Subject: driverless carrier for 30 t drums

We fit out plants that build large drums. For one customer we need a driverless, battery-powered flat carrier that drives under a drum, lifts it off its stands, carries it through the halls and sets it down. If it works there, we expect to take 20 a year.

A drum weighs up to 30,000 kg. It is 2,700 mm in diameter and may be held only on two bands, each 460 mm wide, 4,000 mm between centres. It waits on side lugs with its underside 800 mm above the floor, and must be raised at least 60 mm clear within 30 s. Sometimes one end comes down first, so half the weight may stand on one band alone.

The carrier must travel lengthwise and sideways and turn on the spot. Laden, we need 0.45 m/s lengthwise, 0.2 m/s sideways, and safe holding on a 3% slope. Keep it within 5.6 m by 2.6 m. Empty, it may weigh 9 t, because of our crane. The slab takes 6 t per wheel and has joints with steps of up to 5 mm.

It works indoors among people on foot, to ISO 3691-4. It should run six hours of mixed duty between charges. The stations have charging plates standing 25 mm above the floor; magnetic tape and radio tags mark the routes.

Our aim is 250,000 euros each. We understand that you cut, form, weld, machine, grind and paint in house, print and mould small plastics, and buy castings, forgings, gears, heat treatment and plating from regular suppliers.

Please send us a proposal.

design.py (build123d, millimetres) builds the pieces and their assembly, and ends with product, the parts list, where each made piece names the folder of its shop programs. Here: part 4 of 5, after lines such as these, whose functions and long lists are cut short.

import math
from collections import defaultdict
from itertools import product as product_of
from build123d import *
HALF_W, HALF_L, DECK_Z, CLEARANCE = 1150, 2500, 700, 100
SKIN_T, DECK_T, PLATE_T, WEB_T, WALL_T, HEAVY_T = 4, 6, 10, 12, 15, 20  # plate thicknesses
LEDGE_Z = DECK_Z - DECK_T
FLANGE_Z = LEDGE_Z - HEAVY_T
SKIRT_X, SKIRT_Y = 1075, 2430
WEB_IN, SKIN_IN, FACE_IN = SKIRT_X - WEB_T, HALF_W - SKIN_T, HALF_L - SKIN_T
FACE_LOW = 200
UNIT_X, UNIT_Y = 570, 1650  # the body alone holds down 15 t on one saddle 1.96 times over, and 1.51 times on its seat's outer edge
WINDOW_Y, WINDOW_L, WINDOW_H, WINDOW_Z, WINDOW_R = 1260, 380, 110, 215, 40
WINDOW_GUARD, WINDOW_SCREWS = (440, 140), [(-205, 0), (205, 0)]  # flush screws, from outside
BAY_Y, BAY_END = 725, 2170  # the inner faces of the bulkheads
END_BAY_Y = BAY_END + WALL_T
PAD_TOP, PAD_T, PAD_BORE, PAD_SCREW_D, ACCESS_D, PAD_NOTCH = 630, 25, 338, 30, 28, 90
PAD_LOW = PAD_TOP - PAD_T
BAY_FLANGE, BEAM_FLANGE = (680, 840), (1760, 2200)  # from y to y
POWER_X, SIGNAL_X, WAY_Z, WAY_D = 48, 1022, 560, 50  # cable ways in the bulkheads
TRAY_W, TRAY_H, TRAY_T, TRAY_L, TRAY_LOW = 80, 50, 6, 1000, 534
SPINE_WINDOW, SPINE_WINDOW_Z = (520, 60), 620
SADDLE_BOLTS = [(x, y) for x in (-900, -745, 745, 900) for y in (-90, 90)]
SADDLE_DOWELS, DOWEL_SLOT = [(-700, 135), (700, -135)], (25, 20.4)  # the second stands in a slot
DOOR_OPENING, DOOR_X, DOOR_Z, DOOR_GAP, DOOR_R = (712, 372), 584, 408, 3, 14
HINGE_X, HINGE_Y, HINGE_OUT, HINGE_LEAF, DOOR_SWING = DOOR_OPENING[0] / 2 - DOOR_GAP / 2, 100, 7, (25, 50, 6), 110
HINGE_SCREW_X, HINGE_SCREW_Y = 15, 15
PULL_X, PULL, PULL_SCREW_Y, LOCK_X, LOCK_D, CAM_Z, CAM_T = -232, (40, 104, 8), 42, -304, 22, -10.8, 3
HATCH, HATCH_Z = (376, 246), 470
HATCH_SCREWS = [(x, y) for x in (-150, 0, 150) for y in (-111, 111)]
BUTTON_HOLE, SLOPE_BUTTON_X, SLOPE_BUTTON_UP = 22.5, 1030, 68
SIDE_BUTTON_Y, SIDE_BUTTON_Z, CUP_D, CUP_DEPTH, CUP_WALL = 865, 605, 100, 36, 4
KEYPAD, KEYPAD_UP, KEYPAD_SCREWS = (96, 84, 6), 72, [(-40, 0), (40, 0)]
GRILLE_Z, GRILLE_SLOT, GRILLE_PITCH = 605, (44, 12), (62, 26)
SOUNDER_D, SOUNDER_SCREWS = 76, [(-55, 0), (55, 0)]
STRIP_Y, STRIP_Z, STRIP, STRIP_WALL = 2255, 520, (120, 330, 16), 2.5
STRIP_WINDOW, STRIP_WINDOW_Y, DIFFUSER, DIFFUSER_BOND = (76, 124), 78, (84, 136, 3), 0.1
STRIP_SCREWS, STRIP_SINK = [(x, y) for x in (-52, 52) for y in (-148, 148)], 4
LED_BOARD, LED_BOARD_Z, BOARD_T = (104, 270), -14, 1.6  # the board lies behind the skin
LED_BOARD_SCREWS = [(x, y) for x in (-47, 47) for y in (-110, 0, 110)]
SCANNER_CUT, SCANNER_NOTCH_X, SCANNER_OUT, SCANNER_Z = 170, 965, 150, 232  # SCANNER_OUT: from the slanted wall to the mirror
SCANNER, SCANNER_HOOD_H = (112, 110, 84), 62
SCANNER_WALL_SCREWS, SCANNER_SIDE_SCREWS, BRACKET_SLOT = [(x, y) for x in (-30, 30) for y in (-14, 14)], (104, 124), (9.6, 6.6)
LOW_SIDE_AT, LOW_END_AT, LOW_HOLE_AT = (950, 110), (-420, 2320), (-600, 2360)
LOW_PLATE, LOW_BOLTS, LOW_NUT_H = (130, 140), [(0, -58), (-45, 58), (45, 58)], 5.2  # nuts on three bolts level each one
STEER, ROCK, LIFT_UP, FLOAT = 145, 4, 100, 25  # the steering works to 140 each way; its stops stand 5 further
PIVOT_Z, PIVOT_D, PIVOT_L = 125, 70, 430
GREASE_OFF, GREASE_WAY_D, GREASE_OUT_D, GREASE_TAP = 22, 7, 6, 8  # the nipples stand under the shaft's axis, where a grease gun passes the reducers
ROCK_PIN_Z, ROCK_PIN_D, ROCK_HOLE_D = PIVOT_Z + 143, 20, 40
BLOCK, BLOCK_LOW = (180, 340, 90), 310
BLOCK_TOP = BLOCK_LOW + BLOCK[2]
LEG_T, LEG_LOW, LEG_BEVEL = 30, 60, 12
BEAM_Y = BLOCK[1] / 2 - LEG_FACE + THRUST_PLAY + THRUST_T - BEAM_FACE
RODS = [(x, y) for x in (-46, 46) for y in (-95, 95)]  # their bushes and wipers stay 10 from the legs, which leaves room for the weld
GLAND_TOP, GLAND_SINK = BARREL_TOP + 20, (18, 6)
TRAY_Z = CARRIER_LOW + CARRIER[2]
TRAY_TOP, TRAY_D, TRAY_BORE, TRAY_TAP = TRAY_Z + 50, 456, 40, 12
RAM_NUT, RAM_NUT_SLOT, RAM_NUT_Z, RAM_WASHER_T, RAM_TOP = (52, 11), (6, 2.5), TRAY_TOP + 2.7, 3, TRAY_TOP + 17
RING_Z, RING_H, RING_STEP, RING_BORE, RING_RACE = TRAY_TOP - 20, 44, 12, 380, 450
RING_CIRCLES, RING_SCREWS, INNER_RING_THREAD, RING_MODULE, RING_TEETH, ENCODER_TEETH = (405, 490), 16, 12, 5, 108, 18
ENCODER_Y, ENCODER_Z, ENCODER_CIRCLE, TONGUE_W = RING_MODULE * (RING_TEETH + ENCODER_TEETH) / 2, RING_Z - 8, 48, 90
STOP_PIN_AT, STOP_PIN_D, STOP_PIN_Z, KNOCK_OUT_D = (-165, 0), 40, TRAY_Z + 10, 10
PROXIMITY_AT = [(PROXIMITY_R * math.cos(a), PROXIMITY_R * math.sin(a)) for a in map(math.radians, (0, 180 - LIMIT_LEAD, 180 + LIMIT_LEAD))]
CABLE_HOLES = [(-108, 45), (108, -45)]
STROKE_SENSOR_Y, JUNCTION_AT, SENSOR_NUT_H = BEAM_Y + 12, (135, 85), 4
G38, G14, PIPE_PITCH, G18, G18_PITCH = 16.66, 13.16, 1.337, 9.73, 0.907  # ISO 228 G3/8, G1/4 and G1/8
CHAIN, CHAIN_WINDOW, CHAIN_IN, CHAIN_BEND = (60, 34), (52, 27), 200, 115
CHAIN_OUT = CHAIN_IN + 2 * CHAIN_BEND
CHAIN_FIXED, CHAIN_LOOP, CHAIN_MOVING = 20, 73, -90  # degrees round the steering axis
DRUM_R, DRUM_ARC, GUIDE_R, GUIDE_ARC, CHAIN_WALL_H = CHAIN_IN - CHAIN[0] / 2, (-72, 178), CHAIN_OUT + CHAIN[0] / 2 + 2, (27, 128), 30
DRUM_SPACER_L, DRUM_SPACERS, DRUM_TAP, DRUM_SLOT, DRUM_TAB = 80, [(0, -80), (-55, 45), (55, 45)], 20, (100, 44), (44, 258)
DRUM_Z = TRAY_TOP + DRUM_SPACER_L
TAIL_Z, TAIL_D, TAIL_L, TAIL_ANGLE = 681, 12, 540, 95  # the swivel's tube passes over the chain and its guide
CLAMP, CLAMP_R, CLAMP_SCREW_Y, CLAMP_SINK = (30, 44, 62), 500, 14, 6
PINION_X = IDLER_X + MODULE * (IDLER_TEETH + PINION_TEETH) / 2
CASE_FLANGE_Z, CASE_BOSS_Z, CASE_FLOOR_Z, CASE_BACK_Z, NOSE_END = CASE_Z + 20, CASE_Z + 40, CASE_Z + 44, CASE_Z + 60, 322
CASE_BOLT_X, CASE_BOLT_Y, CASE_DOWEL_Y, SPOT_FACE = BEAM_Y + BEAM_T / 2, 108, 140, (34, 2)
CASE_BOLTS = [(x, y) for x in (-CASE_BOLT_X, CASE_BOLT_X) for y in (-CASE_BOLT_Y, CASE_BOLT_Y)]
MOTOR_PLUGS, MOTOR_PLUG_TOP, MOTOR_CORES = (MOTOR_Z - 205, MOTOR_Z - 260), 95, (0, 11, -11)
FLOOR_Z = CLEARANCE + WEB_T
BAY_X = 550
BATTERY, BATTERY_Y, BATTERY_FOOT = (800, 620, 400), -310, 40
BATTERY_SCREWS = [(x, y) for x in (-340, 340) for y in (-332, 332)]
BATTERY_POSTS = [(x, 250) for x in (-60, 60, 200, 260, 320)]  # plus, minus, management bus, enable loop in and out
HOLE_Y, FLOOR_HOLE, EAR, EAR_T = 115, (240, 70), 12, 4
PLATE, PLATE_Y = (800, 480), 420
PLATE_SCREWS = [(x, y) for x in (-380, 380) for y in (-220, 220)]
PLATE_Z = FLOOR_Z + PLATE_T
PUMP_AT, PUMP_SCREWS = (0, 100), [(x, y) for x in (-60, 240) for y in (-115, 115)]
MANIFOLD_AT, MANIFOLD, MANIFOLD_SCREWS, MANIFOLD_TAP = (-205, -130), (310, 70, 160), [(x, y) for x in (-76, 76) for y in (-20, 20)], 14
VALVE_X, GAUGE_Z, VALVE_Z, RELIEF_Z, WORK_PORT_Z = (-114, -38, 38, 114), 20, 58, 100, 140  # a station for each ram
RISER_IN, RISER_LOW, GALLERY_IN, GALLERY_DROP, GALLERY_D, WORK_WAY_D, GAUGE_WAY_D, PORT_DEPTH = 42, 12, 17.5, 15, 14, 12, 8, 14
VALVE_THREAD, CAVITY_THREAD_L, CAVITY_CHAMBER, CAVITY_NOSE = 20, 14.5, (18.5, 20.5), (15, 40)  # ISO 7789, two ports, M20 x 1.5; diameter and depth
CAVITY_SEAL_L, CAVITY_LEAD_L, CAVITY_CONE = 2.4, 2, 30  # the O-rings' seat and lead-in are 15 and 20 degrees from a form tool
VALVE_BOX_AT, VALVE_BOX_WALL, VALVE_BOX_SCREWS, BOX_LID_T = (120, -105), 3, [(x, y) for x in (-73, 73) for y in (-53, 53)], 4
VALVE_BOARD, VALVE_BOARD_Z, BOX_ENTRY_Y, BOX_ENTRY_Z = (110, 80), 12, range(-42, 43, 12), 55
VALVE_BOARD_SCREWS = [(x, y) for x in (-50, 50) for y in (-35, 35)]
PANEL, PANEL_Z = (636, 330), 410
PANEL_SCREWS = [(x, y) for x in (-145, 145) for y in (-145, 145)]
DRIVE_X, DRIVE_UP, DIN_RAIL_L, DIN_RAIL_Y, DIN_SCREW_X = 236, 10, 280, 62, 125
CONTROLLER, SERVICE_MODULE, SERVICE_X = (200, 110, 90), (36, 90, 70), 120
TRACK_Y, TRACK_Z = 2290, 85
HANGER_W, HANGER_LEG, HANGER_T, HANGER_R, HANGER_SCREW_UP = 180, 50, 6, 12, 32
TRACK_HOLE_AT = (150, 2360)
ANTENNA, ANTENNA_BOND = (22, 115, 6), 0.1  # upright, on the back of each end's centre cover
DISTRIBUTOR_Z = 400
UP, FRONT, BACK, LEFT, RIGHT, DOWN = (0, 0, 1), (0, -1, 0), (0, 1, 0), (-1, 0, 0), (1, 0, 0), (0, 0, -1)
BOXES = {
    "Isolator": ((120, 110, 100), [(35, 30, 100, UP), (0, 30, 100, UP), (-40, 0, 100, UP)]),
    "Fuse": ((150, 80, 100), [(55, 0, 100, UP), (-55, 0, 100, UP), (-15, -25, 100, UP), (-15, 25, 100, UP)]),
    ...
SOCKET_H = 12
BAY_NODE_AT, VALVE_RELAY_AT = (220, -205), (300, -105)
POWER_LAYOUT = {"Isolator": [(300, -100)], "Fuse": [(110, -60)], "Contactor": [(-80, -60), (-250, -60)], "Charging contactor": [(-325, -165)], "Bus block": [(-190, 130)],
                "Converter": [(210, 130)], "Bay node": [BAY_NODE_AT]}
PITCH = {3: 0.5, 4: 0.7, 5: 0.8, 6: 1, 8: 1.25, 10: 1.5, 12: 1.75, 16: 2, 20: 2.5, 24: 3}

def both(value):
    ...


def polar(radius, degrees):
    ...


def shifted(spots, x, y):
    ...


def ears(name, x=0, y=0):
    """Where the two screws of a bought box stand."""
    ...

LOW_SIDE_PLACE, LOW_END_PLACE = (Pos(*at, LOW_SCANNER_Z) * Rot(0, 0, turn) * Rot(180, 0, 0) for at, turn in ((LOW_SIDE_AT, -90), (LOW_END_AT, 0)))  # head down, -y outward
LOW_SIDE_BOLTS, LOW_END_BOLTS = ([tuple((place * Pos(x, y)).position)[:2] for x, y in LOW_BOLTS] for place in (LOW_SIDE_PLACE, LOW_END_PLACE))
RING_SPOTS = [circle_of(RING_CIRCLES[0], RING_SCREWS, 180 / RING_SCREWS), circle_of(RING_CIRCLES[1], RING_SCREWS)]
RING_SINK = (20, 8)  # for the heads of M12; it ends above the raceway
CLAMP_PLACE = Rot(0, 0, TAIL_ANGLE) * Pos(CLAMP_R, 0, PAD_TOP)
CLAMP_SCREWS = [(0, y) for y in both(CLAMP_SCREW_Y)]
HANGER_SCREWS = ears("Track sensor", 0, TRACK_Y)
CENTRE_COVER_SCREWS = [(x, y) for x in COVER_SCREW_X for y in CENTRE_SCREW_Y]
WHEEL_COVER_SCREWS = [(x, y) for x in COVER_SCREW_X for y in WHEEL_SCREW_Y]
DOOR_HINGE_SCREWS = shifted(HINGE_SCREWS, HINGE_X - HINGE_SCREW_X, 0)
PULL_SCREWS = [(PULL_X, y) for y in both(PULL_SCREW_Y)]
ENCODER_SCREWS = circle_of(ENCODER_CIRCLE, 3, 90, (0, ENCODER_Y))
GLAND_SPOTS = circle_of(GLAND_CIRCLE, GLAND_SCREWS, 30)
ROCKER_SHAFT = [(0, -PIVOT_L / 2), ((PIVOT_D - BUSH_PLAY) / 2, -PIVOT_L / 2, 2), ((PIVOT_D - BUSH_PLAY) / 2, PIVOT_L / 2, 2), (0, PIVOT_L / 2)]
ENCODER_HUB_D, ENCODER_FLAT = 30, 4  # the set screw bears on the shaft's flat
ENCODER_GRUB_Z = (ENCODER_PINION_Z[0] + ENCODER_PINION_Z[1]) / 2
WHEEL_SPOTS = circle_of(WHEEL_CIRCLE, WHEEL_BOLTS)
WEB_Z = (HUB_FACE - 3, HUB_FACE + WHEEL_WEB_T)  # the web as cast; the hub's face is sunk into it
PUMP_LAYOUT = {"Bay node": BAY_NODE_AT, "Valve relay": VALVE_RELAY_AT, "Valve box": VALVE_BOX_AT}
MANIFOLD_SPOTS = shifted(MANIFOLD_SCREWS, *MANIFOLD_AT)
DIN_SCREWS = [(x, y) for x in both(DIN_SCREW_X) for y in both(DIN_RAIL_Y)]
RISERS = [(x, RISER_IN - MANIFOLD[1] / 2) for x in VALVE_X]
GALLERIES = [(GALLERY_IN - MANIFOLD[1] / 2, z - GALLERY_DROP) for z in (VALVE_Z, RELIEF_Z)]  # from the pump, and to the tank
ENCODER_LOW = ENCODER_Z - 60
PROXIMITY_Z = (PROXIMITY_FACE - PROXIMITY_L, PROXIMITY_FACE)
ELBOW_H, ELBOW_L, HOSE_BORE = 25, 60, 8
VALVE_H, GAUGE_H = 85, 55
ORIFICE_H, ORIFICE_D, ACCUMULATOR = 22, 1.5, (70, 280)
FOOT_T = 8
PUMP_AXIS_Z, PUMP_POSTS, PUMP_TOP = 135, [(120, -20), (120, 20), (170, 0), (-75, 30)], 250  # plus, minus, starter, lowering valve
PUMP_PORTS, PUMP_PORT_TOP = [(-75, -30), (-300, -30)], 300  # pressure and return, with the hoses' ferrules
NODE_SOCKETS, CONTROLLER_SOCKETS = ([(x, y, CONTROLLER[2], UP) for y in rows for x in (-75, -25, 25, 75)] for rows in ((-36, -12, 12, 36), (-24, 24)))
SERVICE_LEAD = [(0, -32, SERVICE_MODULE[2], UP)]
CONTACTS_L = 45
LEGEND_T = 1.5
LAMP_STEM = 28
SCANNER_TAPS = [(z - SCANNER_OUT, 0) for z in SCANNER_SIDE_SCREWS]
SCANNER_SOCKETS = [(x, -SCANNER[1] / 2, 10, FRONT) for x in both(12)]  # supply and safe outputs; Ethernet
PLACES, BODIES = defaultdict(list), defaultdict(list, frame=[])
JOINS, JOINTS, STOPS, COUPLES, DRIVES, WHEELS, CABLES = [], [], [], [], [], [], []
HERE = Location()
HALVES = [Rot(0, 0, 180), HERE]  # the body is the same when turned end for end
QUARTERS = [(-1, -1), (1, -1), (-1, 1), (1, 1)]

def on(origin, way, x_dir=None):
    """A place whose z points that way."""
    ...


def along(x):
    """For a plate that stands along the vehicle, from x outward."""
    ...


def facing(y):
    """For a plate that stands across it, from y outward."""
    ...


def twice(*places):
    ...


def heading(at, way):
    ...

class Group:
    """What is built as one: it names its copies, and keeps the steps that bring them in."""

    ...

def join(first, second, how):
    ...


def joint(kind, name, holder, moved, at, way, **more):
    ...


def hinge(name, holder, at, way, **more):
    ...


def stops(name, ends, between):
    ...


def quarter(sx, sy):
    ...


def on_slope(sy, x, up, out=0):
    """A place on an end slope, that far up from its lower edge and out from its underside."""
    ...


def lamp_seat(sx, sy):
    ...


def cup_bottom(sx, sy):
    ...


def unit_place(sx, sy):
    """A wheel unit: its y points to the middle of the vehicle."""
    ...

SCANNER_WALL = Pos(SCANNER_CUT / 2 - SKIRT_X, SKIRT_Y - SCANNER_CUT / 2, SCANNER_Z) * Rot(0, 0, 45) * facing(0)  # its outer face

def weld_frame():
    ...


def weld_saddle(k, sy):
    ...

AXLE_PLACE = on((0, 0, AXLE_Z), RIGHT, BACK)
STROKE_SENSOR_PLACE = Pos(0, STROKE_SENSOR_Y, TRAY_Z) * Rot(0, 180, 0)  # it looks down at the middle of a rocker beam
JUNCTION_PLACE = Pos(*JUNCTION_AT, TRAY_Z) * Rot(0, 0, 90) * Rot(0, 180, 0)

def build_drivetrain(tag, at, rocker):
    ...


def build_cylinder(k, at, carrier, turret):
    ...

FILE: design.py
def build_wheel_unit(k, at):
    steer, turret, carrier, rock, reader = (f"{name} {k}" for name in ("steer", "turret", "carrier", "rocker", "encoder"))
    unit = Group(f"wheel unit {k}", at, carrier)
    joint("slide", f"lift {k}", turret, carrier, at * Pos(0, 0, BLOCK_TOP), DOWN, range=[-FLOAT, LIFT_UP + FLOAT])
    # The steering has no drive of its own: the difference of the two wheels turns it, and their brakes hold it
    joint("hinge", steer, "frame", turret, at * Pos(0, 0, RING_Z + RING_H / 2), UP, range=both(STEER))
    hinge(rock, carrier, at * Pos(0, 0, PIVOT_Z), BACK, range=both(ROCK), after={f"lift {k}": -FLOAT}, holds_by="load")
    hinge(reader, turret, at * Pos(0, ENCODER_Y, RING_Z), UP)

    # lower carrier and cylinder
    block, leg = unit.put("Guide block", [HERE]), facing(BLOCK[1] / 2 - LEG_T)
    legs = unit.put("Carrier leg", twice(leg), FRONT)
    join(unit.put("Guide bush", [Pos(x, y) for x, y in RODS]), block, "press")
    join(unit.put("Guide wiper", [on((x, y, z), way) for x, y in RODS for z, way in ((BLOCK_TOP, UP), (BLOCK_LOW, DOWN))], UP, 20), block, "press")
    pin = unit.put("Dowel 20x60", [leg * Pos(0, ROCK_PIN_Z, 2)])
    join(pin, legs[1:], "press")  # it only keeps a hanging rocker from tipping
    unit.take(build_cylinder(k, at, carrier, turret), UP, 300)
    unit.screws("Screw M10x45", GLAND_SPOTS, Pos(0, 0, GLAND_TOP - GLAND_SINK[1]))
    shaft = facing(0) * Pos(0, PIVOT_Z)
    unit.put("Rocker shaft", [shaft], UP, 450)
    unit.put("Grease nipple", twice(shaft * Pos(0, -GREASE_OFF, PIVOT_L / 2)), UP, 20)
    unit.put("Set screw M12x25, thread lock", twice(on((0, (BLOCK[1] - LEG_T) / 2, PIVOT_Z - ROCKER_SHAFT[1][0] - 25), DOWN)), UP, 40)

    # rocker, drivetrains and wheels
    for side, half in zip("ab", HALVES):
        beam = Group(f"beam {k}{side}", at * half * facing(BEAM_Y), rock)
        plate = beam.put("Rocker beam", [HERE])
        join(beam.put("Rocker bush", [Pos(0, PIVOT_Z)], DOWN), plate, "press")
        unit.take(beam, UP, 100)
    stops(rock, both(ROCK), pin + plate)
    for side, half in zip("ab", HALVES):
        axle, wheel = half * AXLE_PLACE, f"wheel {k}{side}"
        unit.take(build_drivetrain(f"{k}{side}", at * axle, rock), UP, 600)
        unit.screws("Screw M20x65", CASE_BOLTS, axle * Pos(0, 0, CASE_FLANGE_Z - SPOT_FACE[1]), rock)
    for side, half in zip("ab", HALVES):
        axle, wheel = half * AXLE_PLACE, f"wheel {k}{side}"
        tyred = Group(f"tyred wheel {k}{side}", at * axle, wheel)
        core = tyred.put("Wheel core", [HERE])
        band, tyre = tyred.unit({"Tyre band": wheel, "Tyre": wheel}, HERE, UP, 200)
        join([band], core, "press")
        unit.take(tyred, UP, 250)
        unit.screws("Screw M16x40, thread lock", WHEEL_SPOTS, axle * Pos(0, 0, WEB_Z[1]), wheel)
        WHEELS.append([wheel, tyre])

    # tray and guides
    unit.body = turret
    unit.unit({"Ram bearing dome": turret, "Ram bearing seat": turret}, HERE)
    top = Group(f"tray {k}", at, turret)
    tray, upper = top.put("Steering tray", [HERE]), top.put("Upper carrier", [HERE], DOWN)
    rods = top.put("Guide rod", [Pos(x, y) for x, y in RODS], DOWN)
    join(rods, upper, "press")
    join(rods, tray, "press")
    top.screws("Screw M20x40, thread lock", RODS, Pos(0, 0, TRAY_TOP))
    stop = top.put("Dowel 40x90", [Pos(*STOP_PIN_AT, STOP_PIN_Z)])
    join(stop, tray, "press")
    top.put("Proximity sensor", [Pos(x, y) for x, y in PROXIMITY_AT])
    top.put("Sensor nut", [Pos(x, y, TRAY_TOP + SENSOR_NUT_H) for x, y in PROXIMITY_AT], UP, 50)
    join(top.put("Grommet", [on((x, y, z), way) for x, y in CABLE_HOLES for z, way in ((TRAY_TOP, UP), (TRAY_Z, DOWN))], UP, 18), tray, "press")
    top.box("Stroke sensor", STROKE_SENSOR_PLACE)
    top.box("Junction box", JUNCTION_PLACE)
    top.unit({"Steering encoder": turret, "Encoder shaft": reader}, Pos(0, ENCODER_Y), DOWN)
    top.screws("Countersunk screw M4x16", ENCODER_SCREWS, Pos(0, 0, RING_Z))
    pinion = top.put("Encoder pinion", [Pos(0, ENCODER_Y)], UP, 50, reader)
    top.put("Set screw M4x10, thread lock", [on((ENCODER_FLAT + 10, ENCODER_Y, ENCODER_GRUB_Z), RIGHT)], UP, 20, reader)
    unit.take(top, UP, 360)
    # The nut only lifts a hanging unit. It is run down on a soft washer, which lets the ram rock, and locked on top of the tray, where a key reaches its grub screw.
    unit.put("Ram washer", [Pos(0, 0, TRAY_TOP)], UP, 60)
    unit.put("Ram locknut", [Pos(0, 0, RAM_NUT_Z)], UP, 60)
    _, ring = unit.unit({"Slewing inner ring": turret, "Slewing outer ring": "frame"}, HERE)
    unit.screws("Screw M12x60", RING_SPOTS[0], Pos(0, 0, RING_Z + RING_H - RING_SINK[1]))
    COUPLES.append({"follows": reader, "drive": steer, "ratio": RING_TEETH / ENCODER_TEETH, "between": pinion + [ring]})
    stops(steer, both(STEER), stop + [f"Slewing seat-{k}"])
    return unit


def fit_chain_and_swivel(vehicle, k, at):
    """From above, once the unit hangs in the frame."""
    turret = f"turret {k}"
    drum = Group(f"drum {k}", at * Pos(0, 0, DRUM_Z), turret)
    vehicle.put("Drum spacer", [at * Pos(x, y, TRAY_TOP) for x, y in DRUM_SPACERS], body=turret)
    drum.put("Drum floor", [HERE])
    drum.put("Drum wall", [Rot(0, 0, DRUM_ARC[0]) * Pos(0, 0, SKIN_T)])
    drum.box("Chain end", Rot(0, 0, CHAIN_MOVING) * Pos(CHAIN_IN, 0, SKIN_T), 8)
    vehicle.take(drum, UP, 150, via=[(0, 160, 0)])
    vehicle.screws("Screw M8x100, thread lock", DRUM_SPACERS, drum.at * Pos(0, 0, SKIN_T), turret)
    vehicle.box("Chain end", at * Rot(0, 0, CHAIN_FIXED) * Pos(CHAIN_OUT, 0, PAD_TOP))
    swivel, aim = Group(f"swivel {k}", at), Rot(0, 0, TAIL_ANGLE)
    _, elbow = swivel.unit({"Swivel stem": turret, "Swivel elbow": "frame"}, aim)
    join(swivel.put("Pipe clamp", [CLAMP_PLACE], RIGHT, 80), [elbow], "clamp")
    vehicle.take(swivel, UP, 170)
    vehicle.screws("Screw M6x65, thread lock", CLAMP_SCREWS, at * CLAMP_PLACE * Pos(0, 0, CLAMP[2] - CLAMP_SINK))


# ---------------------------------------------------------------- equipment and fittings
def panel_place(sx, sy):
    return HALVES[sy > 0] * facing(END_BAY_Y) * Pos(-sx * sy * DOOR_X, PANEL_Z)


def strip_place(sx, sy):
    return HALVES[sx > 0] * along(HALF_W) * Pos(sx * sy * STRIP_Y, STRIP_Z)


def battery_place(half):
    return half * Pos(BAY_X, BATTERY_Y, FLOOR_Z)


PUMP_PLATE, POWER_PLATE = (half * Pos(BAY_X, PLATE_Y, PLATE_Z) for half in HALVES[::-1])
MANIFOLD_PLACE, PUMP_PLACE = PUMP_PLATE * Pos(*MANIFOLD_AT), PUMP_PLATE * Pos(*PUMP_AT)
WORK_PORTS, RELIEF_PORTS, VALVE_PORTS, GAUGE_PORTS = ([on((x, -MANIFOLD[1] / 2, z), FRONT, UP) for x in VALVE_X] for z in (WORK_PORT_Z, RELIEF_Z, VALVE_Z, GAUGE_Z))
SUPPLY_PORT, RETURN_PORT, *PLUGGED_PORTS = (on((hand * MANIFOLD[0] / 2, *gallery), (hand, 0, 0), UP) for hand, gallery in zip((1, -1, -1, 1), 2 * GALLERIES))
VALVE_BOX_PLACE = PUMP_PLATE * Pos(*VALVE_BOX_AT)
FLOOR_BOXES = {name: half * Pos(BAY_X, HOLE_Y, FLOOR_Z) for name, half in zip(("Charging contacts", "Tag reader"), HALVES)}
DISTRIBUTOR_PLACE = facing(END_BAY_Y) * Pos(0, DISTRIBUTOR_Z)
TRACK_PLACE = Pos(0, TRACK_Y, TRACK_Z) * Rot(0, 180, 0)
HATCH_PLACE = facing(FACE_IN) * Pos(0, HATCH_Z)
ANTENNA_PLACE = Pos(0, 0, -ANTENNA_BOND) * Rot(0, 180, 0)
SOUNDER_PLACE = on((WEB_IN, 0, GRILLE_Z), LEFT, BACK)
SCANNER_PLACE = SCANNER_WALL * Pos(0, 0, SCANNER_OUT) * Rot(-90, 0, 0) * Rot(0, 0, 180)
CONTROLLERS = ("Safety controller", "Vehicle computer", "Radio module", "Motion controller")
NODE_RAIL, CONTROLLER_RAIL = (Pos(0, y, PLATE_T) for y in both(DIN_RAIL_Y))
MAIN_SWITCH_PLACE, SERVICE_PLACE = (CONTROLLER_RAIL * Pos(x, 0) for x in both(SERVICE_X))


def fit_wheel_bays(vehicle):
    for sx, sy in QUARTERS:
        guard, skirt = (on((sx * x, sy * WINDOW_Y, WINDOW_Z), (sx, 0, 0), BACK) for x in (WEB_IN - SKIN_T, SKIRT_X))
        vehicle.put("Stop button", [cup_bottom(sx, sy) * Pos(0, 0, CUP_WALL)], UP, 70)
        vehicle.thread("Stop contacts", [cup_bottom(sx, sy)], (-sx * 80, 0, 0), (0, 0, 150))
        vehicle.thread("Window guard", [guard], (-sx * 150, 0, 0), (0, 0, -DECK_Z))
        vehicle.screws("Countersunk screw M6x16, painted", WINDOW_SCREWS, skirt)


def level_low_scanner(vehicle, name, at, way, travel, via=()):
    """Onto its three bolts, from `way` as the scanner sees it: a nut on each, the scanner with its plate, and a second nut."""
    scanner = Group(name, at)
    scanner.put("Low bracket", [Pos(0, 0, -DECK_T)])
    scanner.unit({"Low scanner": None, "Low window": None}, HERE)
    scanner.screws("Screw M6x10, thread lock", ears("Low scanner"), Pos(0, 0, EAR_T))
    first, second = ([at * Pos(x, y, z) for x, y in LOW_BOLTS] for z in (-DECK_T - LOW_NUT_H, 0)[::way[2]])
    moves = [heading(at, move) for move in (*via, Vector(way) * travel)]
    vehicle.thread("Nut M6", first, *moves)
    vehicle.take(scanner, way, travel, via)
    vehicle.thread("Nut M6", second, *moves)


def fit_centre_bay(vehicle):
    for sx, half in zip((-1, 1), HALVES):
        vehicle.screws("Hexagon bolt M6x50, thread lock", LOW_SIDE_BOLTS, half * Pos(0, 0, CLEARANCE), down=True)
        level_low_scanner(vehicle, f"side scanner {sx:+}", half * LOW_SIDE_PLACE, DOWN, 600, [(0, 0, -120), (0, 150, 0)])  # past the cable tray
    pumps = Group("hydraulics", PUMP_PLATE)
    pumps.put("Pump plate", [Pos(0, 0, -PLATE_T)])
    valves = Group("valves", MANIFOLD_PLACE)
    valves.put("Valve manifold", [HERE])
    valves.put("Port plug", PLUGGED_PORTS, UP, 30)
    valves.put("Hose elbow", [*WORK_PORTS, SUPPLY_PORT, RETURN_PORT], UP, 30)
    valves.put("Relief valve", RELIEF_PORTS, UP, 50)
    valves.put("Lift valve", VALVE_PORTS, UP, 50)
    valves.put("Pressure sensor", GAUGE_PORTS, UP, 30)
    valves.put("Damping orifice", [Pos(x, y, MANIFOLD[2]) for x, y in RISERS], UP, 30)
    valves.put("Accumulator", [Pos(x, y, MANIFOLD[2] + ORIFICE_H) for x, y in RISERS], UP, 30)
    pumps.take(valves, UP)
    pumps.screws("Countersunk screw M8x20, thread lock", MANIFOLD_SPOTS, Pos(0, 0, -PLATE_T), down=True)
    pumps.put("Power pack", [Pos(*PUMP_AT)], UP, 550)
    pumps.screws("Screw M8x16, thread lock", PUMP_SCREWS, Pos(*PUMP_AT, FOOT_T))
    for name, at in PUMP_LAYOUT.items():
        pumps.box(name, Pos(*at), travel=550)
    board, lid = (Pos(*VALVE_BOX_AT, z) for z in (VALVE_BOARD_Z, BOXES["Valve box"][0][2]))
    pumps.put("Valve board", [board], UP, 550)
    pumps.screws("Screw M3x8", VALVE_BOARD_SCREWS, board * Pos(0, 0, BOARD_T))
    pumps.put("Box lid", [lid], UP, 500)
    pumps.screws("Button screw M4x12", VALVE_BOX_SCREWS, lid * Pos(0, 0, BOX_LID_T))
    power = Group("switchgear", POWER_PLATE)
    power.put("Power plate", [Pos(0, 0, -PLATE_T)])
    for name, places in POWER_LAYOUT.items():
        for at in places:
            power.box(name, Pos(*at))
    for group in (pumps, power):
        vehicle.take(group, UP, 650)
        vehicle.screws("Screw M10x20", PLATE_SCREWS, group.at)
    for name, at in FLOOR_BOXES.items():
        vehicle.box(name, at, travel=650)
    for half in HALVES:
        inward, seat = heading(half, (-50, 0, 0)), half * SOUNDER_PLACE
        vehicle.thread("Sounder", [seat], inward, (0, 0, 26), inward, inward, (0, 0, 200))
        vehicle.thread("Screw M6x12, thread lock", [seat * Pos(x, y, EAR_T) for x, y in SOUNDER_SCREWS], inward, (0, 0, 200))
    for k, sy in enumerate((-1, 1), 1):
        for y, wall in ((BAY_Y, f"Bulkhead-{k}"), (END_BAY_Y, f"Panel bulkhead-{k}")):
            way = (0, sy if y == END_BAY_Y else -sy, 0)
            join(vehicle.put("Grommet", [on((x, sy * y, WAY_Z), way) for x in (-SIGNAL_X, -POWER_X, SIGNAL_X)], UP, 18), [wall], "press")
            join(vehicle.put("Notch liner", [on((x, sy * y, (PAD_TOP + FLANGE_Z) / 2), way, RIGHT) for x in both(UNIT_X)], UP, 18), [wall], "glue")


def fit_ends(vehicle):
    for sy, half in zip((-1, 1), HALVES):
        out, seat = (0, sy * 200, 0), half * DISTRIBUTOR_PLACE
        vehicle.thread("Distributor", [seat], (0, sy * 100, 0), (0, 0, HATCH_Z - DISTRIBUTOR_Z), out, out)
        vehicle.screws("Screw M6x12, thread lock", ears("Distributor"), seat * Pos(0, 0, EAR_T), travel=400)
        track = Group(f"track sensor {sy:+}", half)
        track.put("Track bracket", [on((0, TRACK_Y - HANGER_SCREW_UP, (FACE_LOW + TRACK_Z) / 2), BACK, UP)])
        track.box("Track sensor", TRACK_PLACE, 10)
        vehicle.take(track, DOWN, 200)
        floor = half * Pos(0, 0, FACE_LOW + DECK_T)
        vehicle.thread("Screw M6x12, thread lock", [floor * Pos(x, y) for x, y in HANGER_SCREWS], (0, 0, HATCH_Z - FACE_LOW), out, out)
        vehicle.thread("Hexagon bolt M6x80, thread lock", [floor * Pos(x, y) for x, y in LOW_END_BOLTS], (0, 0, 150), out, out)
        level_low_scanner(vehicle, f"end scanner {sy:+}", half * LOW_END_PLACE, UP, 120)
        join(vehicle.put("Grommet", [floor * Pos(x, y) for x, y in (TRACK_HOLE_AT, LOW_HOLE_AT)], UP, 18), [f"End floor-{1 + (sy > 0)}"], "press")
        vehicle.put("Scanner bracket", [half * SCANNER_WALL * side for side in HALVES])
        vehicle.screws("Screw M8x16, thread lock", SCANNER_WALL_SCREWS, half * SCANNER_WALL * Pos(0, 0, SKIN_T))
        vehicle.unit({"Safety scanner": None, "Scanner window": None}, half * SCANNER_PLACE, BACK)
        for hand in (-1, 1):
            vehicle.screws("Screw M6x12, thread lock", SCANNER_TAPS, half * SCANNER_PLACE * on((hand * (SCANNER[0] / 2 + SKIN_T), 0, 0), (hand, 0, 0), BACK))
        keys = on_slope(sy, 0, KEYPAD_UP, DECK_T)
        vehicle.put("Keypad", [keys], UP, 50)
        vehicle.screws("Button screw M4x12", KEYPAD_SCREWS, keys * Pos(0, 0, KEYPAD[2]))
    for k, (sx, sy) in enumerate(QUARTERS, 1):
        vehicle.put("Corner lamp", [lamp_seat(sx, sy)], UP, 60)
        vehicle.put("Legend ring", [on_slope(sy, sx * SLOPE_BUTTON_X, SLOPE_BUTTON_UP, DECK_T)], UP, 20)
        back = on_slope(sy, sx * SLOPE_BUTTON_X, SLOPE_BUTTON_UP)
        vehicle.put("Stop button", [back * Pos(0, 0, DECK_T + LEGEND_T)], UP, 70)
        vehicle.thread("Stop contacts", [back], heading(back, (0, 0, -40)), (-sx * 200, 0, -100), (0, sy * 250, 0))
        strip = Group(f"signal strip {k}", strip_place(sx, sy))
        bezel = strip.put("Strip bezel", [HERE])
        join(strip.put("Strip diffuser", [Pos(0, y, STRIP[2] - STRIP_WALL - DIFFUSER[2] - DIFFUSER_BOND) for y in both(STRIP_WINDOW_Y)], DOWN, 50), bezel, "glue")
        strip.put("Strip board", [Pos(0, 0, LED_BOARD_Z)], DOWN, 30)
        strip.screws("Tapping screw 2.9x9.5", LED_BOARD_SCREWS, Pos(0, 0, LED_BOARD_Z), down=True)
        vehicle.take(strip, UP, 50)
        vehicle.screws("Button screw M4x16, thread lock", STRIP_SCREWS, strip.at * Pos(0, 0, STRIP[2] - STRIP_SINK))
        panel, face = Group(f"drive panel {k}", panel_place(sx, sy)), Pos(0, 0, PLATE_T)
        panel.put("Cooling plate", [HERE])
        lower, upper = panel.put("DIN rail", [NODE_RAIL, CONTROLLER_RAIL])
        panel.screws("Button screw M6x10, thread lock", DIN_SCREWS, face * Pos(0, 0, 1))
        join(panel.put("Corner node", [NODE_RAIL], RIGHT, 260), [lower], "clamp")
        join(panel.put(CONTROLLERS[k - 1], [CONTROLLER_RAIL], RIGHT, 260), [upper], "clamp")
        if k == 1:
            join(panel.put("Main switch", [MAIN_SWITCH_PLACE], LEFT, 60) + panel.put("Service socket", [SERVICE_PLACE], RIGHT, 60), [upper], "clamp")
        for x in both(DRIVE_X):
            panel.box("Servo drive", face * Pos(x, DRIVE_UP))
        vehicle.take(panel, UP, 400)
        vehicle.screws("Screw M8x20", PANEL_SCREWS, panel.at * face)


def hang_door(vehicle, k, sx, sy):
    name, lock, face = f"door {k}", f"lock {k}", Pos(0, 0, SKIN_T)
    at = on((sx * DOOR_X, sy * FACE_IN, DOOR_Z), (0, sy, 0), (sx, 0, 0))
    door, keyhole = Group(f"hung door {k}", at, name), face * Pos(LOCK_X, 0)
    door.put("Door", [HERE])
    door.put("Hinge strip", [Pos(HINGE_X - HINGE_SCREW_X, 0, -DECK_T)], DOWN, 30)
    door.put("Door pull", [face * Pos(PULL_X, 0)], UP, 30)
    door.screws("Button screw M5x10, thread lock", PULL_SCREWS, HERE, down=True)
    door.unit({"Lock housing": name, "Lock plug": lock}, keyhole, UP, 40)
    door.put("Lock nut", [Pos(LOCK_X, 0)], DOWN, 30)
    for y in both(HINGE_Y):
        leaves = door.unit({"Fixed leaf": "frame", "Moving leaf": name}, face * Pos(HINGE_X, y), UP, 30)
    door.screws("Countersunk screw M6x16, thread lock", DOOR_HINGE_SCREWS, face * Pos(0, 0, HINGE_LEAF[2]))
    vehicle.take(door, UP, 100)
    vehicle.screws("Countersunk screw M6x16, thread lock", shifted(DOOR_HINGE_SCREWS, 2 * HINGE_SCREW_X, 0), at * face * Pos(0, 0, HINGE_LEAF[2]))
    cam, through_hatch = at * keyhole * Pos(0, 0, CAM_Z - CAM_T), [(0, -sy * 25, 0), (-sx * (DOOR_X + LOCK_X), 0, 0), (0, sy * 150, 0)]
    vehicle.thread("Lock cam", [cam], *through_hatch, body=lock)
    vehicle.thread("Button screw M5x10, thread lock", [cam * Rot(180, 0, 0)], *through_hatch, body=lock)
    hinge(name, "frame", at * face * Pos(HINGE_X, 0, HINGE_OUT), BACK, range=[0, DOOR_SWING], after={lock: 90}, holds_by="hand")
    hinge(lock, name, at * keyhole, UP, range=[0, 90], holds_by=[f"Lock housing-{k}", f"Lock plug-{k}"])
    stops(name, [DOOR_SWING], leaves)


def build_vehicle():
    vehicle, frame = Group("vehicle"), weld_frame()
    vehicle.take(frame, UP)
    fit_wheel_bays(vehicle)
    for k, (sx, sy) in enumerate(QUARTERS, 1):
        unit = build_wheel_unit(k, unit_place(sx, sy))
        vehicle.take(unit, DOWN, 700)
        vehicle.screws("Screw M16x40, thread lock", RING_SPOTS[1], unit.at * Pos(0, 0, PAD_LOW))
        fit_chain_and_swivel(vehicle, k, unit.at)
    fit_centre_bay(vehicle)
    fit_ends(vehicle)
    for half in HALVES:
        vehicle.put("Battery", [battery_place(half)], UP, 650)
        vehicle.screws("Screw M12x20, thread lock", BATTERY_SCREWS, battery_place(half) * Pos(0, 0, FOOT_T))
    for k, sy in enumerate((-1, 1), 1):
        saddle = weld_saddle(k, sy)
        vehicle.take(saddle, UP)
        join(vehicle.put("Dowel 20x45", [saddle.at * Pos(x, y, HEAVY_T - 45) for x, y in SADDLE_DOWELS], UP, 260), [f"Beam flange-{k}"], "press")
        vehicle.screws("Screw M20x45", SADDLE_BOLTS, saddle.at * Pos(0, 0, HEAVY_T))
    for k, (sx, sy) in enumerate(QUARTERS, 1):
        hang_door(vehicle, k, sx, sy)
    for sy, half in zip((-1, 1), HALVES):
        hatch, deck = Group(f"hatch {sy:+}", half * HATCH_PLACE), half * Pos(0, 0, LEDGE_Z)
        window = hatch.put("Hatch", [HERE])
        join(hatch.put("Antenna", [ANTENNA_PLACE], UP, 30), window, "glue")
        vehicle.take(hatch, UP, 50)
        vehicle.screws("Button screw M6x10, painted, thread lock", HATCH_SCREWS, hatch.at * Pos(0, 0, SKIN_T))
        for cover in ("Centre cover", "Wheel cover", "Mirrored wheel cover"):
            vehicle.put(cover, [deck], UP, 50)
        spots = CENTRE_COVER_SCREWS + WHEEL_COVER_SCREWS + [(-x, y) for x, y in WHEEL_COVER_SCREWS]
        vehicle.screws("Countersunk screw M6x16, painted", spots, deck * Pos(0, 0, DECK_T))
    return vehicle.steps


SHAPES = {}


def copies(piece, shape):
    SHAPES[piece] = [at * shape for at in PLACES[piece]]
    return SHAPES[piece]


def seams(first, second):
    """A weld for each two copies that meet along an edge."""
    welds = []
    for (i, a), (j, b) in product_of(enumerate(SHAPES[first], 1), enumerate(SHAPES[second], 1)):
        one, other = a.bounding_box(optimal=False), b.bounding_box(optimal=False)
        shared = [min(p, q) - max(u, v) for p, q, u, v in zip(one.max, other.max, one.min, other.min)]
        if min(shared) > -1 and max(shared) > 10 and a.distance_to(b) < 1.2:
            welds.append([f"{first}-{i}", f"{second}-{j}", "weld"])
    return welds


BEND, HOSE_BEND = 3.6, 100  # the radius of a cable's bend, in diameters; that of a hose, where EN 857 2SC DN8 asks 85
ORANGE, RED, DARK, GREY, GREEN, COPPER = "orange rubber", "red rubber", "black rubber", "grey plastic", "green rubber", "copper"
SHELF_Z = WAY_Z + 52  # over a tray's lip
# In the chain each motor has three screened single cores of 16 mm2 and one lead for encoder and brake, in two layers with a shelf between them.
# The fuller layer takes 50 of the window's 52; the innermost core bends at 95, which is 9.5 diameters where 7.5 are asked.
PHASE_D, FEEDBACK_D, LANES, LAYERS = 10, 9, (20, 9), (PAD_TOP + 9.5, PAD_TOP + 22.5)
# A lead beside the chain's middle slides along it as the unit steers. So the leads are tied at the moving end only, and run loose through the fixed one.
# Before it they lie on the pad in open bows, fanned out so that each gives and takes its own length.
BOW_R, BOW_ANGLE, BOW_FAN, BOW_LEAD = 540, -45, 5, 100
HOSE_D, HOSE_Z, HOSE_LANE = 14, 655, -50
FRONT_Y = END_BAY_Y + 160  # thin cables run here, in front of the controllers
VALVE_PLUGS = [(x, 27) for x in (-36, -12, 12, 36)]
VALVE_BOARD_INLET, LOWERING_PLUG, STARTER_PLUG, STRIP_PLUG = (-30, -28), (24, -28), (37, -28), (0, 0)


def spot(at, x=0, y=0, z=0):
    return (at * Pos(x, y, z)).position


def sockets(piece, at):
    """The tips of a bought box's sockets."""
    return [spot(at, *(Vector(x, y, z) + Vector(way) * SOCKET_H)) for x, y, z, way in BOXES[piece][1]]


def moved(tip, **to):
    return Vector(to.get("x", tip.X), to.get("y", tip.Y), to.get("z", tip.Z))


def cable(d, finish, *route):
    """A cable from corner to corner, with round bends. A body's name in the route carries the corners after it, and a number sets their radius."""
    corners, radii, body, radius = [], [], "frame", BEND * d
    for item in route:
        if isinstance(item, str):
            body = item
        elif isinstance(item, (int, float)):
            radius = item
        elif not corners or (Vector(item) - corners[-1][1]).length > 0.5:
            corners.append((body, Vector(item)))
            radii.append(radius)
    ways = [(b - a).normalized() for (_, a), (_, b) in zip(corners, corners[1:])]
    through = [(*corners[0], ways[0])]
    for (body, here), radius, before, after in zip(corners[1:], radii[1:], ways, ways[1:]):
        half = math.radians(before.get_angle(after)) / 2
        cut = radius * math.tan(half)
        if half > 0.02:
            through.append((body, here - before * cut, before))
            if half > 0.4:
                through.append((body, here + (after - before).normalized() * radius * (1 / math.cos(half) - 1), (before + after).normalized()))
            through.append((body, here + after * cut, after))
    through.append((*corners[-1], ways[-1]))
    through = through[:1] + [b for a, b in zip(through, through[1:]) if (b[1] - a[1]).length > 1]
    CABLES.append({"d": d, "finish": finish, "through": [[body, [round(v, 1) for v in at], [round(v, 4) for v in way]] for body, at, way in through]})


def hop(d, finish, start, end, z, *via):
    """From one upright socket to another, at that height."""
    cable(d, finish, start, moved(start, z=z), *[(*corner, z)[:3] for corner in via], moved(end, z=z), end)


def battery_posts(half):
    return [spot(battery_place(half), x, y, BATTERY[2] + SOCKET_H) for x, y in BATTERY_POSTS]


def low_lead(at):
    """The tip of a low scanner's socket, and the corner behind it."""
    tip = sockets("Low scanner", at)[0]
    return tip, tip + Vector(heading(at, BACK)) * 40


def wire_supply():
    isolator, fuse, first, second, third, bus, converter, _ = (sockets(name, POWER_PLATE * Pos(*at)) for name, places in POWER_LAYOUT.items() for at in places)
    plus, minus = bus[:7], bus[7:]
    left, right = map(battery_posts, HALVES)
    pump, charger = [spot(PUMP_PLACE, x, y, PUMP_TOP) for x, y in PUMP_POSTS], sockets("Charging contacts", FLOOR_BOXES["Charging contacts"])
    low, high = SPINE_WINDOW_Z - 16, SPINE_WINDOW_Z + 14
    hop(20, RED, left[0], isolator[0], low)
    hop(20, RED, right[0], isolator[1], high, (-300, -60))
    hop(20, DARK, left[1], minus[6], high + 24, (-610, -420))
    hop(20, DARK, right[1], minus[5], low, (610, -220), (minus[5].X, -220))
    for start, end in ((isolator[2], fuse[0]), (fuse[1], first[0]), (first[1], second[0]), (second[1], plus[3])):
        hop(10, COPPER, start, end, start.Z + 40)
    hop(14, RED, charger[0], third[1], 300)
    hop(14, RED, third[0], fuse[2], 325)
    hop(14, DARK, charger[1], minus[4], 350)
    hop(6, RED, fuse[3], converter[1], 290)
    hop(6, DARK, minus[3], converter[0], 240, (-500, -620))
    for post, terminal, colour, y in ((pump[0], plus[2], RED, -20), (pump[1], minus[2], DARK, 20)):
        z = high - 22 + 0.35 * y
        cable(12, colour, terminal, moved(terminal, z=z - 60), (terminal.X, -140 + y, z - 60), (terminal.X, y + 40, z), (post.X - 3 * y, y + 40, z), moved(post, z=z), post)
    for sy, half in zip((-1, 1), HALVES):
        inlets = sorted(sockets("Distributor", half * DISTRIBUTOR_PLACE)[:4], key=lambda tip: tip.X)[:2][::-sy]
        for terminal, inlet, colour in zip((minus[sy > 0], plus[sy > 0]), inlets, (DARK, RED)):
            z, y = (WAY_Z, -TRAY_L / 2 - 130) if sy < 0 else (high + 26, terminal.Y + 200)
            entry = [(inlet.X, y, z)] if sy < 0 else [(inlet.X, y, z), (inlet.X, y + 600, z), (inlet.X, y + 850, WAY_Z)]
            cable(18, colour, terminal, moved(terminal, z=z), *entry, moved(inlet, z=WAY_Z), inlet)
    nodes = [sockets("Bay node", plate * Pos(*BAY_NODE_AT)) for plate in (POWER_PLATE, PUMP_PLATE)]
    hop(8, GREY, converter[2], nodes[0][10], 320)
    hop(8, GREY, converter[3], nodes[1][10], high + 6, (-800, -10), (nodes[1][10].X, -10))
    for contactor, port, z in ((first, nodes[0][1], 200), (second, nodes[0][0], 190), (third, nodes[0][2], 210)):
        out = contactor[2] + (0, 22, 0)
        cable(5, GREY, contactor[2], out, moved(out, z=z + 30), moved(port, z=z + 30), port)
    for half, ports, battery in zip(HALVES, nodes, (left, right)):
        sounder = spot(half * SOUNDER_PLACE, z=EAR_T + SOCKET_H)
        hop(6, GREY, ports[4], battery[2], WAY_Z)
        cable(5, GREY, ports[5], moved(ports[5], z=GRILLE_Z), moved(sounder, x=sounder.X * 0.9), sounder)
        scanner, behind = low_lead(half * LOW_SIDE_PLACE)
        cable(7, GREY, ports[6], moved(ports[6], z=220), moved(behind, z=220), behind, scanner)
    hop(5, GREY, left[4], right[3], SPINE_WINDOW_Z, (-700, 120), (100, 120))
    wire_valves(nodes[1], pump, converter[4])
    return nodes

def wire_valves(ports, pump, supply):
    """The pump's side of the bay. Places are the pump plate's."""
    at, wall = lambda *place: spot(PUMP_PLATE, *place), VALVE_BOX_AT[0] - BOXES["Valve box"][0][0] / 2
    relay, front = sockets("Valve relay", PUMP_PLATE * Pos(*VALVE_RELAY_AT)), MANIFOLD_AT[1] - MANIFOLD[1] / 2

    def from_board(plug, entry, out):
        """Up from a plug and through an entry of the box, to a corner that far outside."""
        foot, y = spot(VALVE_BOX_PLACE, *plug, VALVE_BOARD_Z + BOARD_T), VALVE_BOX_AT[1] + BOX_ENTRY_Y[entry]
        return [foot, moved(foot, z=PLATE_Z + BOX_ENTRY_Z), at(wall + 15, y, BOX_ENTRY_Z), at(wall - out, y, BOX_ENTRY_Z)]

    hop(6, GREY, ports[7], sockets("Tag reader", FLOOR_BOXES["Tag reader"])[0], 230)
    hop(6, GREY, ports[9], relay[1], 240)
    hop(7, GREY, supply, relay[2], SPINE_WINDOW_Z + 8, (supply.X, 75), (relay[2].X, 75))
    for entry, (aside, end) in enumerate(((4, ports[8]), (-4, relay[0]))):
        route, z = from_board((VALVE_BOARD_INLET[0] + aside, VALVE_BOARD_INLET[1]), entry, 32), 250 + 10 * entry
        cable(5, GREY, *route, moved(route[-1], z=z), moved(end, z=z), end)
    for entry, plug, post in ((2, LOWERING_PLUG, pump[3]), (3, STARTER_PLUG, pump[2])):
        route = from_board(plug, entry, 32)
        cable(5, GREY, *route, moved(route[-1], z=400 + 6 * entry), moved(post, z=400 + 6 * entry), post)
    for k, (valve, gauge, plug) in enumerate(zip(VALVE_PORTS[::-1], GAUGE_PORTS[::-1], VALVE_PLUGS)):
        route, coil, tip = from_board(plug, 4 + k, 38 + 5 * k), spot(MANIFOLD_PLACE * valve, z=VALVE_H), spot(MANIFOLD_PLACE * gauge, z=GAUGE_H)
        y = coil.Y - 22 - 6 * k
        cable(5, GREY, *route, moved(route[-1], y=y), moved(coil, y=y), coil)
        turn, over = moved(tip, x=ports[k].X - 50, y=tip.Y - 25 - 6 * k), moved(ports[k], z=ports[k].Z + 25)
        cable(5, GREY, tip, moved(tip, y=turn.Y), turn, moved(turn, z=over.Z), over, ports[k])


def lay_hoses():
    tail = lambda port: spot(MANIFOLD_PLACE * port, ELBOW_L, 0, ELBOW_H)
    for port, at in zip((SUPPLY_PORT, RETURN_PORT), PUMP_PORTS):
        pump = spot(PUMP_PLACE, *at, PUMP_PORT_TOP)
        cable(HOSE_D, DARK, HOSE_BEND, pump, moved(pump, z=pump.Z + HOSE_BEND + 20), moved(tail(port), z=pump.Z + HOSE_BEND + 20), tail(port))
    for port, k, y in zip(WORK_PORTS, (3, 1, 2, 4), (228, 200, 0, 0)):
        (sx, sy), start, unit = QUARTERS[k - 1], tail(port), unit_place(*QUARTERS[k - 1])
        notch, z = spot(unit, HOSE_LANE, UNIT_Y - BAY_FLANGE[0] + 120, HOSE_Z), SPINE_WINDOW_Z + (0 if k == 3 else 16) if sx < 0 else HOSE_Z
        across_spine = [(-120, y, z), moved(notch, y=y)] if sx < 0 else []
        over_pad = [spot(unit, HOSE_LANE, UNIT_Y - BAY_FLANGE[1] - 20, HOSE_Z), *[spot(unit, *polar(TAIL_L + out, TAIL_ANGLE), TAIL_Z) for out in (70, 0)]]
        cable(HOSE_D, DARK, HOSE_BEND, start, moved(start, z=z), *across_spine, notch, *over_pad)


def round_about(at, middle, radius, start, end, z):
    """The radius and the corners that give an arc, in pieces of 45 degrees at most."""
    count = math.ceil(abs(end - start) / 45)
    step = (end - start) / count
    reach = radius / math.cos(math.radians(step / 2))
    return [radius, *[spot(at, *shifted([polar(reach, start + step * (k + 0.5))], *middle)[0], z) for k in range(count)]]


def along_chain(k, at, start, end, lane, z):
    """From angle to angle: round the guide, through the loop and back on the drum; `lane` is to the right of the chain's middle."""
    return [*round_about(at, (0, 0), CHAIN_OUT + lane, start, CHAIN_LOOP, z),
            *round_about(at, polar(CHAIN_IN + CHAIN_BEND, CHAIN_LOOP), CHAIN_BEND + lane, CHAIN_LOOP, CHAIN_LOOP + 180, z),
            f"turret {k}", *round_about(at, (0, 0), CHAIN_IN - lane, CHAIN_LOOP, end, z + DRUM_Z + SKIN_T - PAD_TOP)]


def down_the_unit(k, at, lane, z, *over_drum):
    """Through the panel bulkhead's notch, round a bow and along the chain, then over the drum's floor to a hole in the tray."""
    entry = spot(at, lane, UNIT_Y - BAY_END + BOW_LEAD - lane, z)
    bow = spot(at, *polar(BOW_R + BOW_FAN * lane, BOW_ANGLE), z)
    mouth = spot(at * Rot(0, 0, CHAIN_FIXED), CHAIN_OUT + lane, -BOW_LEAD, z)
    return [CHAIN_BEND - lane, entry, CHAIN_BEND, bow, CHAIN_BEND + lane, mouth, *along_chain(k, at, CHAIN_FIXED, CHAIN_MOVING, lane, z),
            BEND * PHASE_D, *[spot(at, x, y, z + DRUM_Z + SKIN_T - PAD_TOP) for x, y in over_drum]]


def wire_wheel_unit(k, at, drives, port):
    turret, across_unit = f"turret {k}", heading(at, RIGHT)[0]
    (ax, ay), (bx, by), mouth = *CABLE_HOLES, BOXES["Chain end"][0][1] / 2
    z = PAD_TOP + CHAIN[1] / 2
    fixed, moving = at * Rot(0, 0, CHAIN_FIXED), at * Rot(0, 0, CHAIN_MOVING)
    cable(CHAIN[1], "black plastic", spot(fixed, CHAIN_OUT, mouth, z), *along_chain(k, at, CHAIN_FIXED + 6, CHAIN_MOVING + 12, 0, z),
          spot(moving, CHAIN_IN, mouth, z + DRUM_Z + SKIN_T - PAD_TOP))
    pitch = LANES[0] - LANES[1]
    x0, y0 = ax + sum(LANES) / 2, by + sum(LANES) / 2  # the middle lane turns here, on the drum

    def over_drum(lane, past):
        """A lane's corners from the chain's end; it goes down that far past the middle of its hole."""
        return [(x0 + lane, lane - CHAIN_IN), *([(x0 + lane, ay + past)] if lane < 0 else [(x0 + lane, y0 - lane), (bx + past, y0 - lane)])]

    for hand, half in zip((1, -1), HALVES):
        drive = sorted(drives, key=lambda tips: tips[1].X * across_unit)[hand > 0]
        outlets = sorted(drive[2:], key=lambda tip: (round(tip.X * across_unit * hand), abs(tip.Y)))
        leads = [(PHASE_D, ORANGE, MOTOR_PLUGS[0], off) for off in MOTOR_CORES] + [(FEEDBACK_D, GREEN, MOTOR_PLUGS[1], 0)]
        for (d, colour, plug, off), outlet, (z, lane) in zip(leads, outlets, product_of(LAYERS, LANES)):
            way = over_drum(hand * lane, pitch / 2 if z > LAYERS[0] else -pitch / 2)
            x, y = (-hand * v for v in way[-1])
            sag = TRAY_Z - 82 + y - ay - 12 * hand * (colour == GREEN)
            route, tip = down_the_unit(k, at, hand * lane, z, *way), spot(at * half * AXLE_PLACE, PINION_X + off, MOTOR_PLUG_TOP, plug)
            cable(d, colour, outlet, moved(outlet, z=z), moved(route[1], y=outlet.Y), *route, spot(at, *way[-1], sag), f"rocker {k}",
                  spot(at * half, x - 27, 215 + x - ax, sag), moved(tip, z=sag), tip)
    ports, under, way = sockets("Junction box", at * JUNCTION_PLACE), TRAY_Z - 60, over_drum(0, 0)
    route, hole, front = down_the_unit(k, at, 0, LAYERS[0], *way), way[-1], math.copysign(FRONT_Y - 20, port.Y)
    cable(6, GREY, port, moved(port, y=front), moved(route[1], y=front), *route, BEND * 6, spot(at, *hole, under), moved(ports[5], z=under), ports[5])
    stroke = sockets("Stroke sensor", at * STROKE_SENSOR_PLACE)[0]
    centre, near, far = ([spot(at, x, y, z) for z in (under, PROXIMITY_Z[0])] for x, y in PROXIMITY_AT)
    ends = ([spot(at, 0, ENCODER_Y, z) for z in (under - 12, ENCODER_LOW - SOCKET_H)],
            [spot(at, 70, STROKE_SENSOR_Y + 65, under), spot(at, 0, STROKE_SENSOR_Y + 65, stroke.Z), stroke],
            [spot(at, 160, 40, under), *centre],
            [spot(at, 105, 160, under), spot(at, -150, 160, under), *near],
            [spot(at, 166, 40, under), spot(at, 166, -160, under), spot(at, -150, -160, under), *far])
    for port, end in zip((ports[0], ports[1], ports[4], ports[3], ports[2]), ends):
        cable(4, GREY, turret, port, moved(port, z=end[0].Z), *end)


def module_sockets(sx, sy, rail, layout):
    """The tips of a module's sockets: column by column from the vehicle's middle, each from below."""
    return sorted((spot(panel_place(sx, sy) * rail, x, y, z + SOCKET_H) for x, y, z, _ in layout), key=lambda tip: (round(abs(tip.X)), tip.Z))


def patch(d, start, end, front):
    """From one socket behind the doors to another."""
    cable(d, GREY, start, moved(start, y=front), moved(end, y=front), end)


def wire_quarter(k, sx, sy, trunk):
    """A corner's node, and all that it serves. It gives back the sockets of the node and of the controller over it."""
    place, face, front = quarter(sx, sy), panel_place(sx, sy) * Pos(0, 0, PLATE_T), sy * FRONT_Y
    ports, controller = module_sockets(sx, sy, NODE_RAIL, NODE_SOCKETS), module_sockets(sx, sy, CONTROLLER_RAIL, CONTROLLER_SOCKETS)
    drives = sorted((sockets("Servo drive", face * Pos(x, DRIVE_UP)) for x in both(DRIVE_X)), key=lambda tips: abs(tips[1].X))
    outlets = [tip for tip in sockets("Distributor", HALVES[sy > 0] * DISTRIBUTOR_PLACE)[4:] if tip.X * sx > 0]
    for drive, outlet, z, port in zip(drives, outlets[::-1], (248, 226), (ports[3], ports[15])):
        hop(16, ORANGE, outlet, drive[0], z)
        patch(6, port, drive[1], front - sy * 20)
    patch(6, ports[6], controller[2], front - sy * 10)
    lamp, button, strip = lamp_seat(sx, sy), on_slope(sy, sx * SLOPE_BUTTON_X, SLOPE_BUTTON_UP), spot(strip_place(sx, sy), *STRIP_PLUG, LED_BOARD_Z)
    side, way = spot(cup_bottom(sx, sy), z=-CONTACTS_L), SIGNAL_X + 8
    for port, y, end in ((ports[12], 20, [spot(lamp, z=-LAMP_STEM - 50), spot(lamp, z=-LAMP_STEM)]),
                         (ports[13], 0, [place(SIGNAL_X, FRONT_Y, STRIP_Z), moved(strip, x=sx * (SIGNAL_X + 40)), strip]),
                         (ports[14], 35, [spot(button, z=-CONTACTS_L - 50), spot(button, z=-CONTACTS_L)]),
                         (ports[10], 10, [place(way, FRONT_Y + 10, WAY_Z), place(way, SIDE_BUTTON_Y + 130, WAY_Z), moved(side, x=sx * way), side])):
        cable(6, GREY, port, moved(port, y=front + sy * y), *end)
    way, entry = SIGNAL_X - 8, [(SIGNAL_X - 8, 620, WAY_Z)] if sx == sy else [(SIGNAL_X - 8, 100, SHELF_Z), (SIGNAL_X - 8, 300, WAY_Z)]
    cable(12, GREY, trunk, moved(trunk, z=entry[0][2]), *[place(*corner) for corner in entry], place(way, FRONT_Y + 50, WAY_Z), moved(ports[11], y=front + sy * 50), ports[11])
    wire_wheel_unit(k, unit_place(sx, sy), drives, ports[7])
    return ports, controller


def lay_cables():
    bay = wire_supply()
    lay_hoses()
    nodes, controllers = {}, {}
    for k, (sx, sy) in enumerate(QUARTERS, 1):
        nodes[sx, sy], controllers[sx, sy] = wire_quarter(k, sx, sy, bay[sx > 0][12 + (sx == sy)])
    for sy, half in zip((-1, 1), HALVES):
        left, right, front, keypad = nodes[-sy, sy], nodes[sy, sy], sy * TRACK_HOLE_AT[1], on_slope(sy, 0, KEYPAD_UP, DECK_T - 20)
        track, (low, behind), under = sockets("Track sensor", half * TRACK_PLACE)[0], low_lead(half * LOW_END_PLACE), FACE_LOW - 25
        for port, (x, y, z, _) in zip((left[8], controllers[-sy, sy][6]), SCANNER_SOCKETS):
            bend, tip = (spot(half * SCANNER_PLACE, x, y - SOCKET_H - out, z) for out in (35, 0))
            cable(7, GREY, port, moved(port, y=front), moved(bend, z=port.Z), bend, tip)
        for d, port, end in ((6, left[1], [moved(right[1], y=front), right[1]]),
                             (5, right[2], [spot(keypad, z=-60), spot(keypad)]),
                             (5, right[0], [spot(half, *TRACK_HOLE_AT, z) for z in (right[0].Z, track.Z)] + [moved(track, y=front), track]),
                             (7, left[0], [spot(half, *LOW_HOLE_AT, z) for z in (left[0].Z, under)] + [moved(behind, x=spot(half, *LOW_HOLE_AT).X, z=under), moved(behind, z=under), behind, low])):
            cable(d, GREY, port, moved(port, y=front), *end)
    # From the radio to both antennas and to the computer, and from the main switch to the batteries: along the tray on the left.
    radio, computer, front = controllers[-1, 1], controllers[1, -1], FRONT_Y + 30
    near, far = (spot(half * HATCH_PLACE * ANTENNA_PLACE, z=ANTENNA[2] + SOCKET_H) for half in HALVES[::-1])
    end_to_end = lambda port, x, z: [port, moved(port, y=front), (-x, front, z), (-x, -front, z)]
    cable(5, GREY, radio[0], moved(radio[0], y=front), moved(near, y=front), near)
    cable(5, GREY, *end_to_end(radio[5], SIGNAL_X + 3, WAY_Z + 12), moved(far, y=-front, z=WAY_Z + 12), moved(far, y=-front), far)
    cable(6, GREY, *end_to_end(radio[7], SIGNAL_X + 3, WAY_Z - 12), moved(computer[7], y=-front, z=WAY_Z - 12), moved(computer[7], y=-front), computer[7])
    switch, service = (module_sockets(-1, -1, place, SERVICE_LEAD)[0] for place in (MAIN_SWITCH_PLACE, SERVICE_PLACE))
    enable, x, z = battery_posts(HALVES[0])[3], 6 - SIGNAL_X, WAY_Z + 13
    cable(5, GREY, switch, moved(switch, y=10 - FRONT_Y), (x, 10 - FRONT_Y, z), (x, -400, z), (x, -250, SHELF_Z), moved(enable, z=SHELF_Z), enable)
    patch(7, service, nodes[-1, -1][9], -FRONT_Y)


# ================================================================ the product
S355, S235 = "structural steel S355", "mild steel S235"
YELLOW, GRAPHITE, BLACK = "#fcc928 paint", "#4a4a4d paint", "#232325 paint"
RELIEF_BAR, PORT_RELIEF_BAR = 160, 200
MOTOR = "servo motor 48 V 3.1 kW 3000 rpm, 10 N m, 130 flange, with 24 V spring-applied brake 3.5 N m and encoder"
REDUCER = "planetary reducer, two stages, 35:1, 350 N m, 700 N m peak, tapered output bearings, splined shaft ISO 14 6x26x32, keyed hollow input"
TYRE = "press-on tyre 400x180x340, cast polyurethane 95 Shore A on a steel band, 6500 kg at 4 km/h"
SWIVEL = "90 degree swivel joint G3/8 with long stem, hose-burst valve and 12 mm tube, 350 bar"
LOW_SCANNER = "compact safety laser scanner 275 degrees, 24 V 4 W"
VALVE_BOX = "die-cast enclosure 160x120x84, IP65, with gasket and eight cable glands"
TAPERED = "tapered roller bearing 33013, 65x100x27"
RAM_THRUST = "spherical plain thrust bearing GE 35 AW, 35x90x28, PTFE lined"
SLEWING = "sealed four-point slewing bearing 380x550x56 with external gear, module 5, 108 teeth"
ENCODER = "absolute multi-turn encoder 58 mm, 24 V, CAN"
SCANNER_UNIT = "safety laser scanner 270 degrees, 24 V 7 W"
HINGE = "surface hinge 50x50 with 110 degree stop"
LOCK = "quarter-turn cam lock, 22 mm, with its own stops and detent"
SCANNER_THREADS = [{"male": False, "d": 6, "pitch": 1, "from": [x, y, z], "to": [x - math.copysign(10, x), y, z]} for x in both(SCANNER[0] / 2) for y, z in SCANNER_TAPS]


def made(material, finish, *names):
    return {name: {"folder": name.lower().replace(" ", "_"), "material": material, "finish": finish} for name in names}


def bought(what, grams, finish, material, **more):
    return {"bought": what, "grams": grams, "finish": finish, "material": material, **more}


def taps(d, spots, start, end, pitch=None):
    return [{"male": False, "d": d, "pitch": pitch or PITCH[d], "from": [x, y, start], "to": [x, y, end]} for x, y in spots]


def stud(d, start, end=0, pitch=None):
    return [{"male": True, "d": d, "pitch": pitch or PITCH[d], "from": [0, 0, end], "to": [0, 0, start]}]


CARTRIDGE_THREAD = stud(VALVE_THREAD, -13, -CAVITY_SEAL_L, 1.5)
ORIFICE_THREADS = stud(G38, 2 - PORT_DEPTH, 0, PIPE_PITCH) + taps(G38, [(0, 0)], ORIFICE_H, ORIFICE_H - PORT_DEPTH, PIPE_PITCH)
VALVE_BOX_THREADS = taps(3, VALVE_BOARD_SCREWS, VALVE_BOARD_Z, VALVE_BOX_WALL) + taps(4, VALVE_BOX_SCREWS, BOXES["Valve box"][0][2], BOXES["Valve box"][0][2] - 12)


def all_units(name, value):
    return {f"{name} {k}": value for k in range(1, 5)}
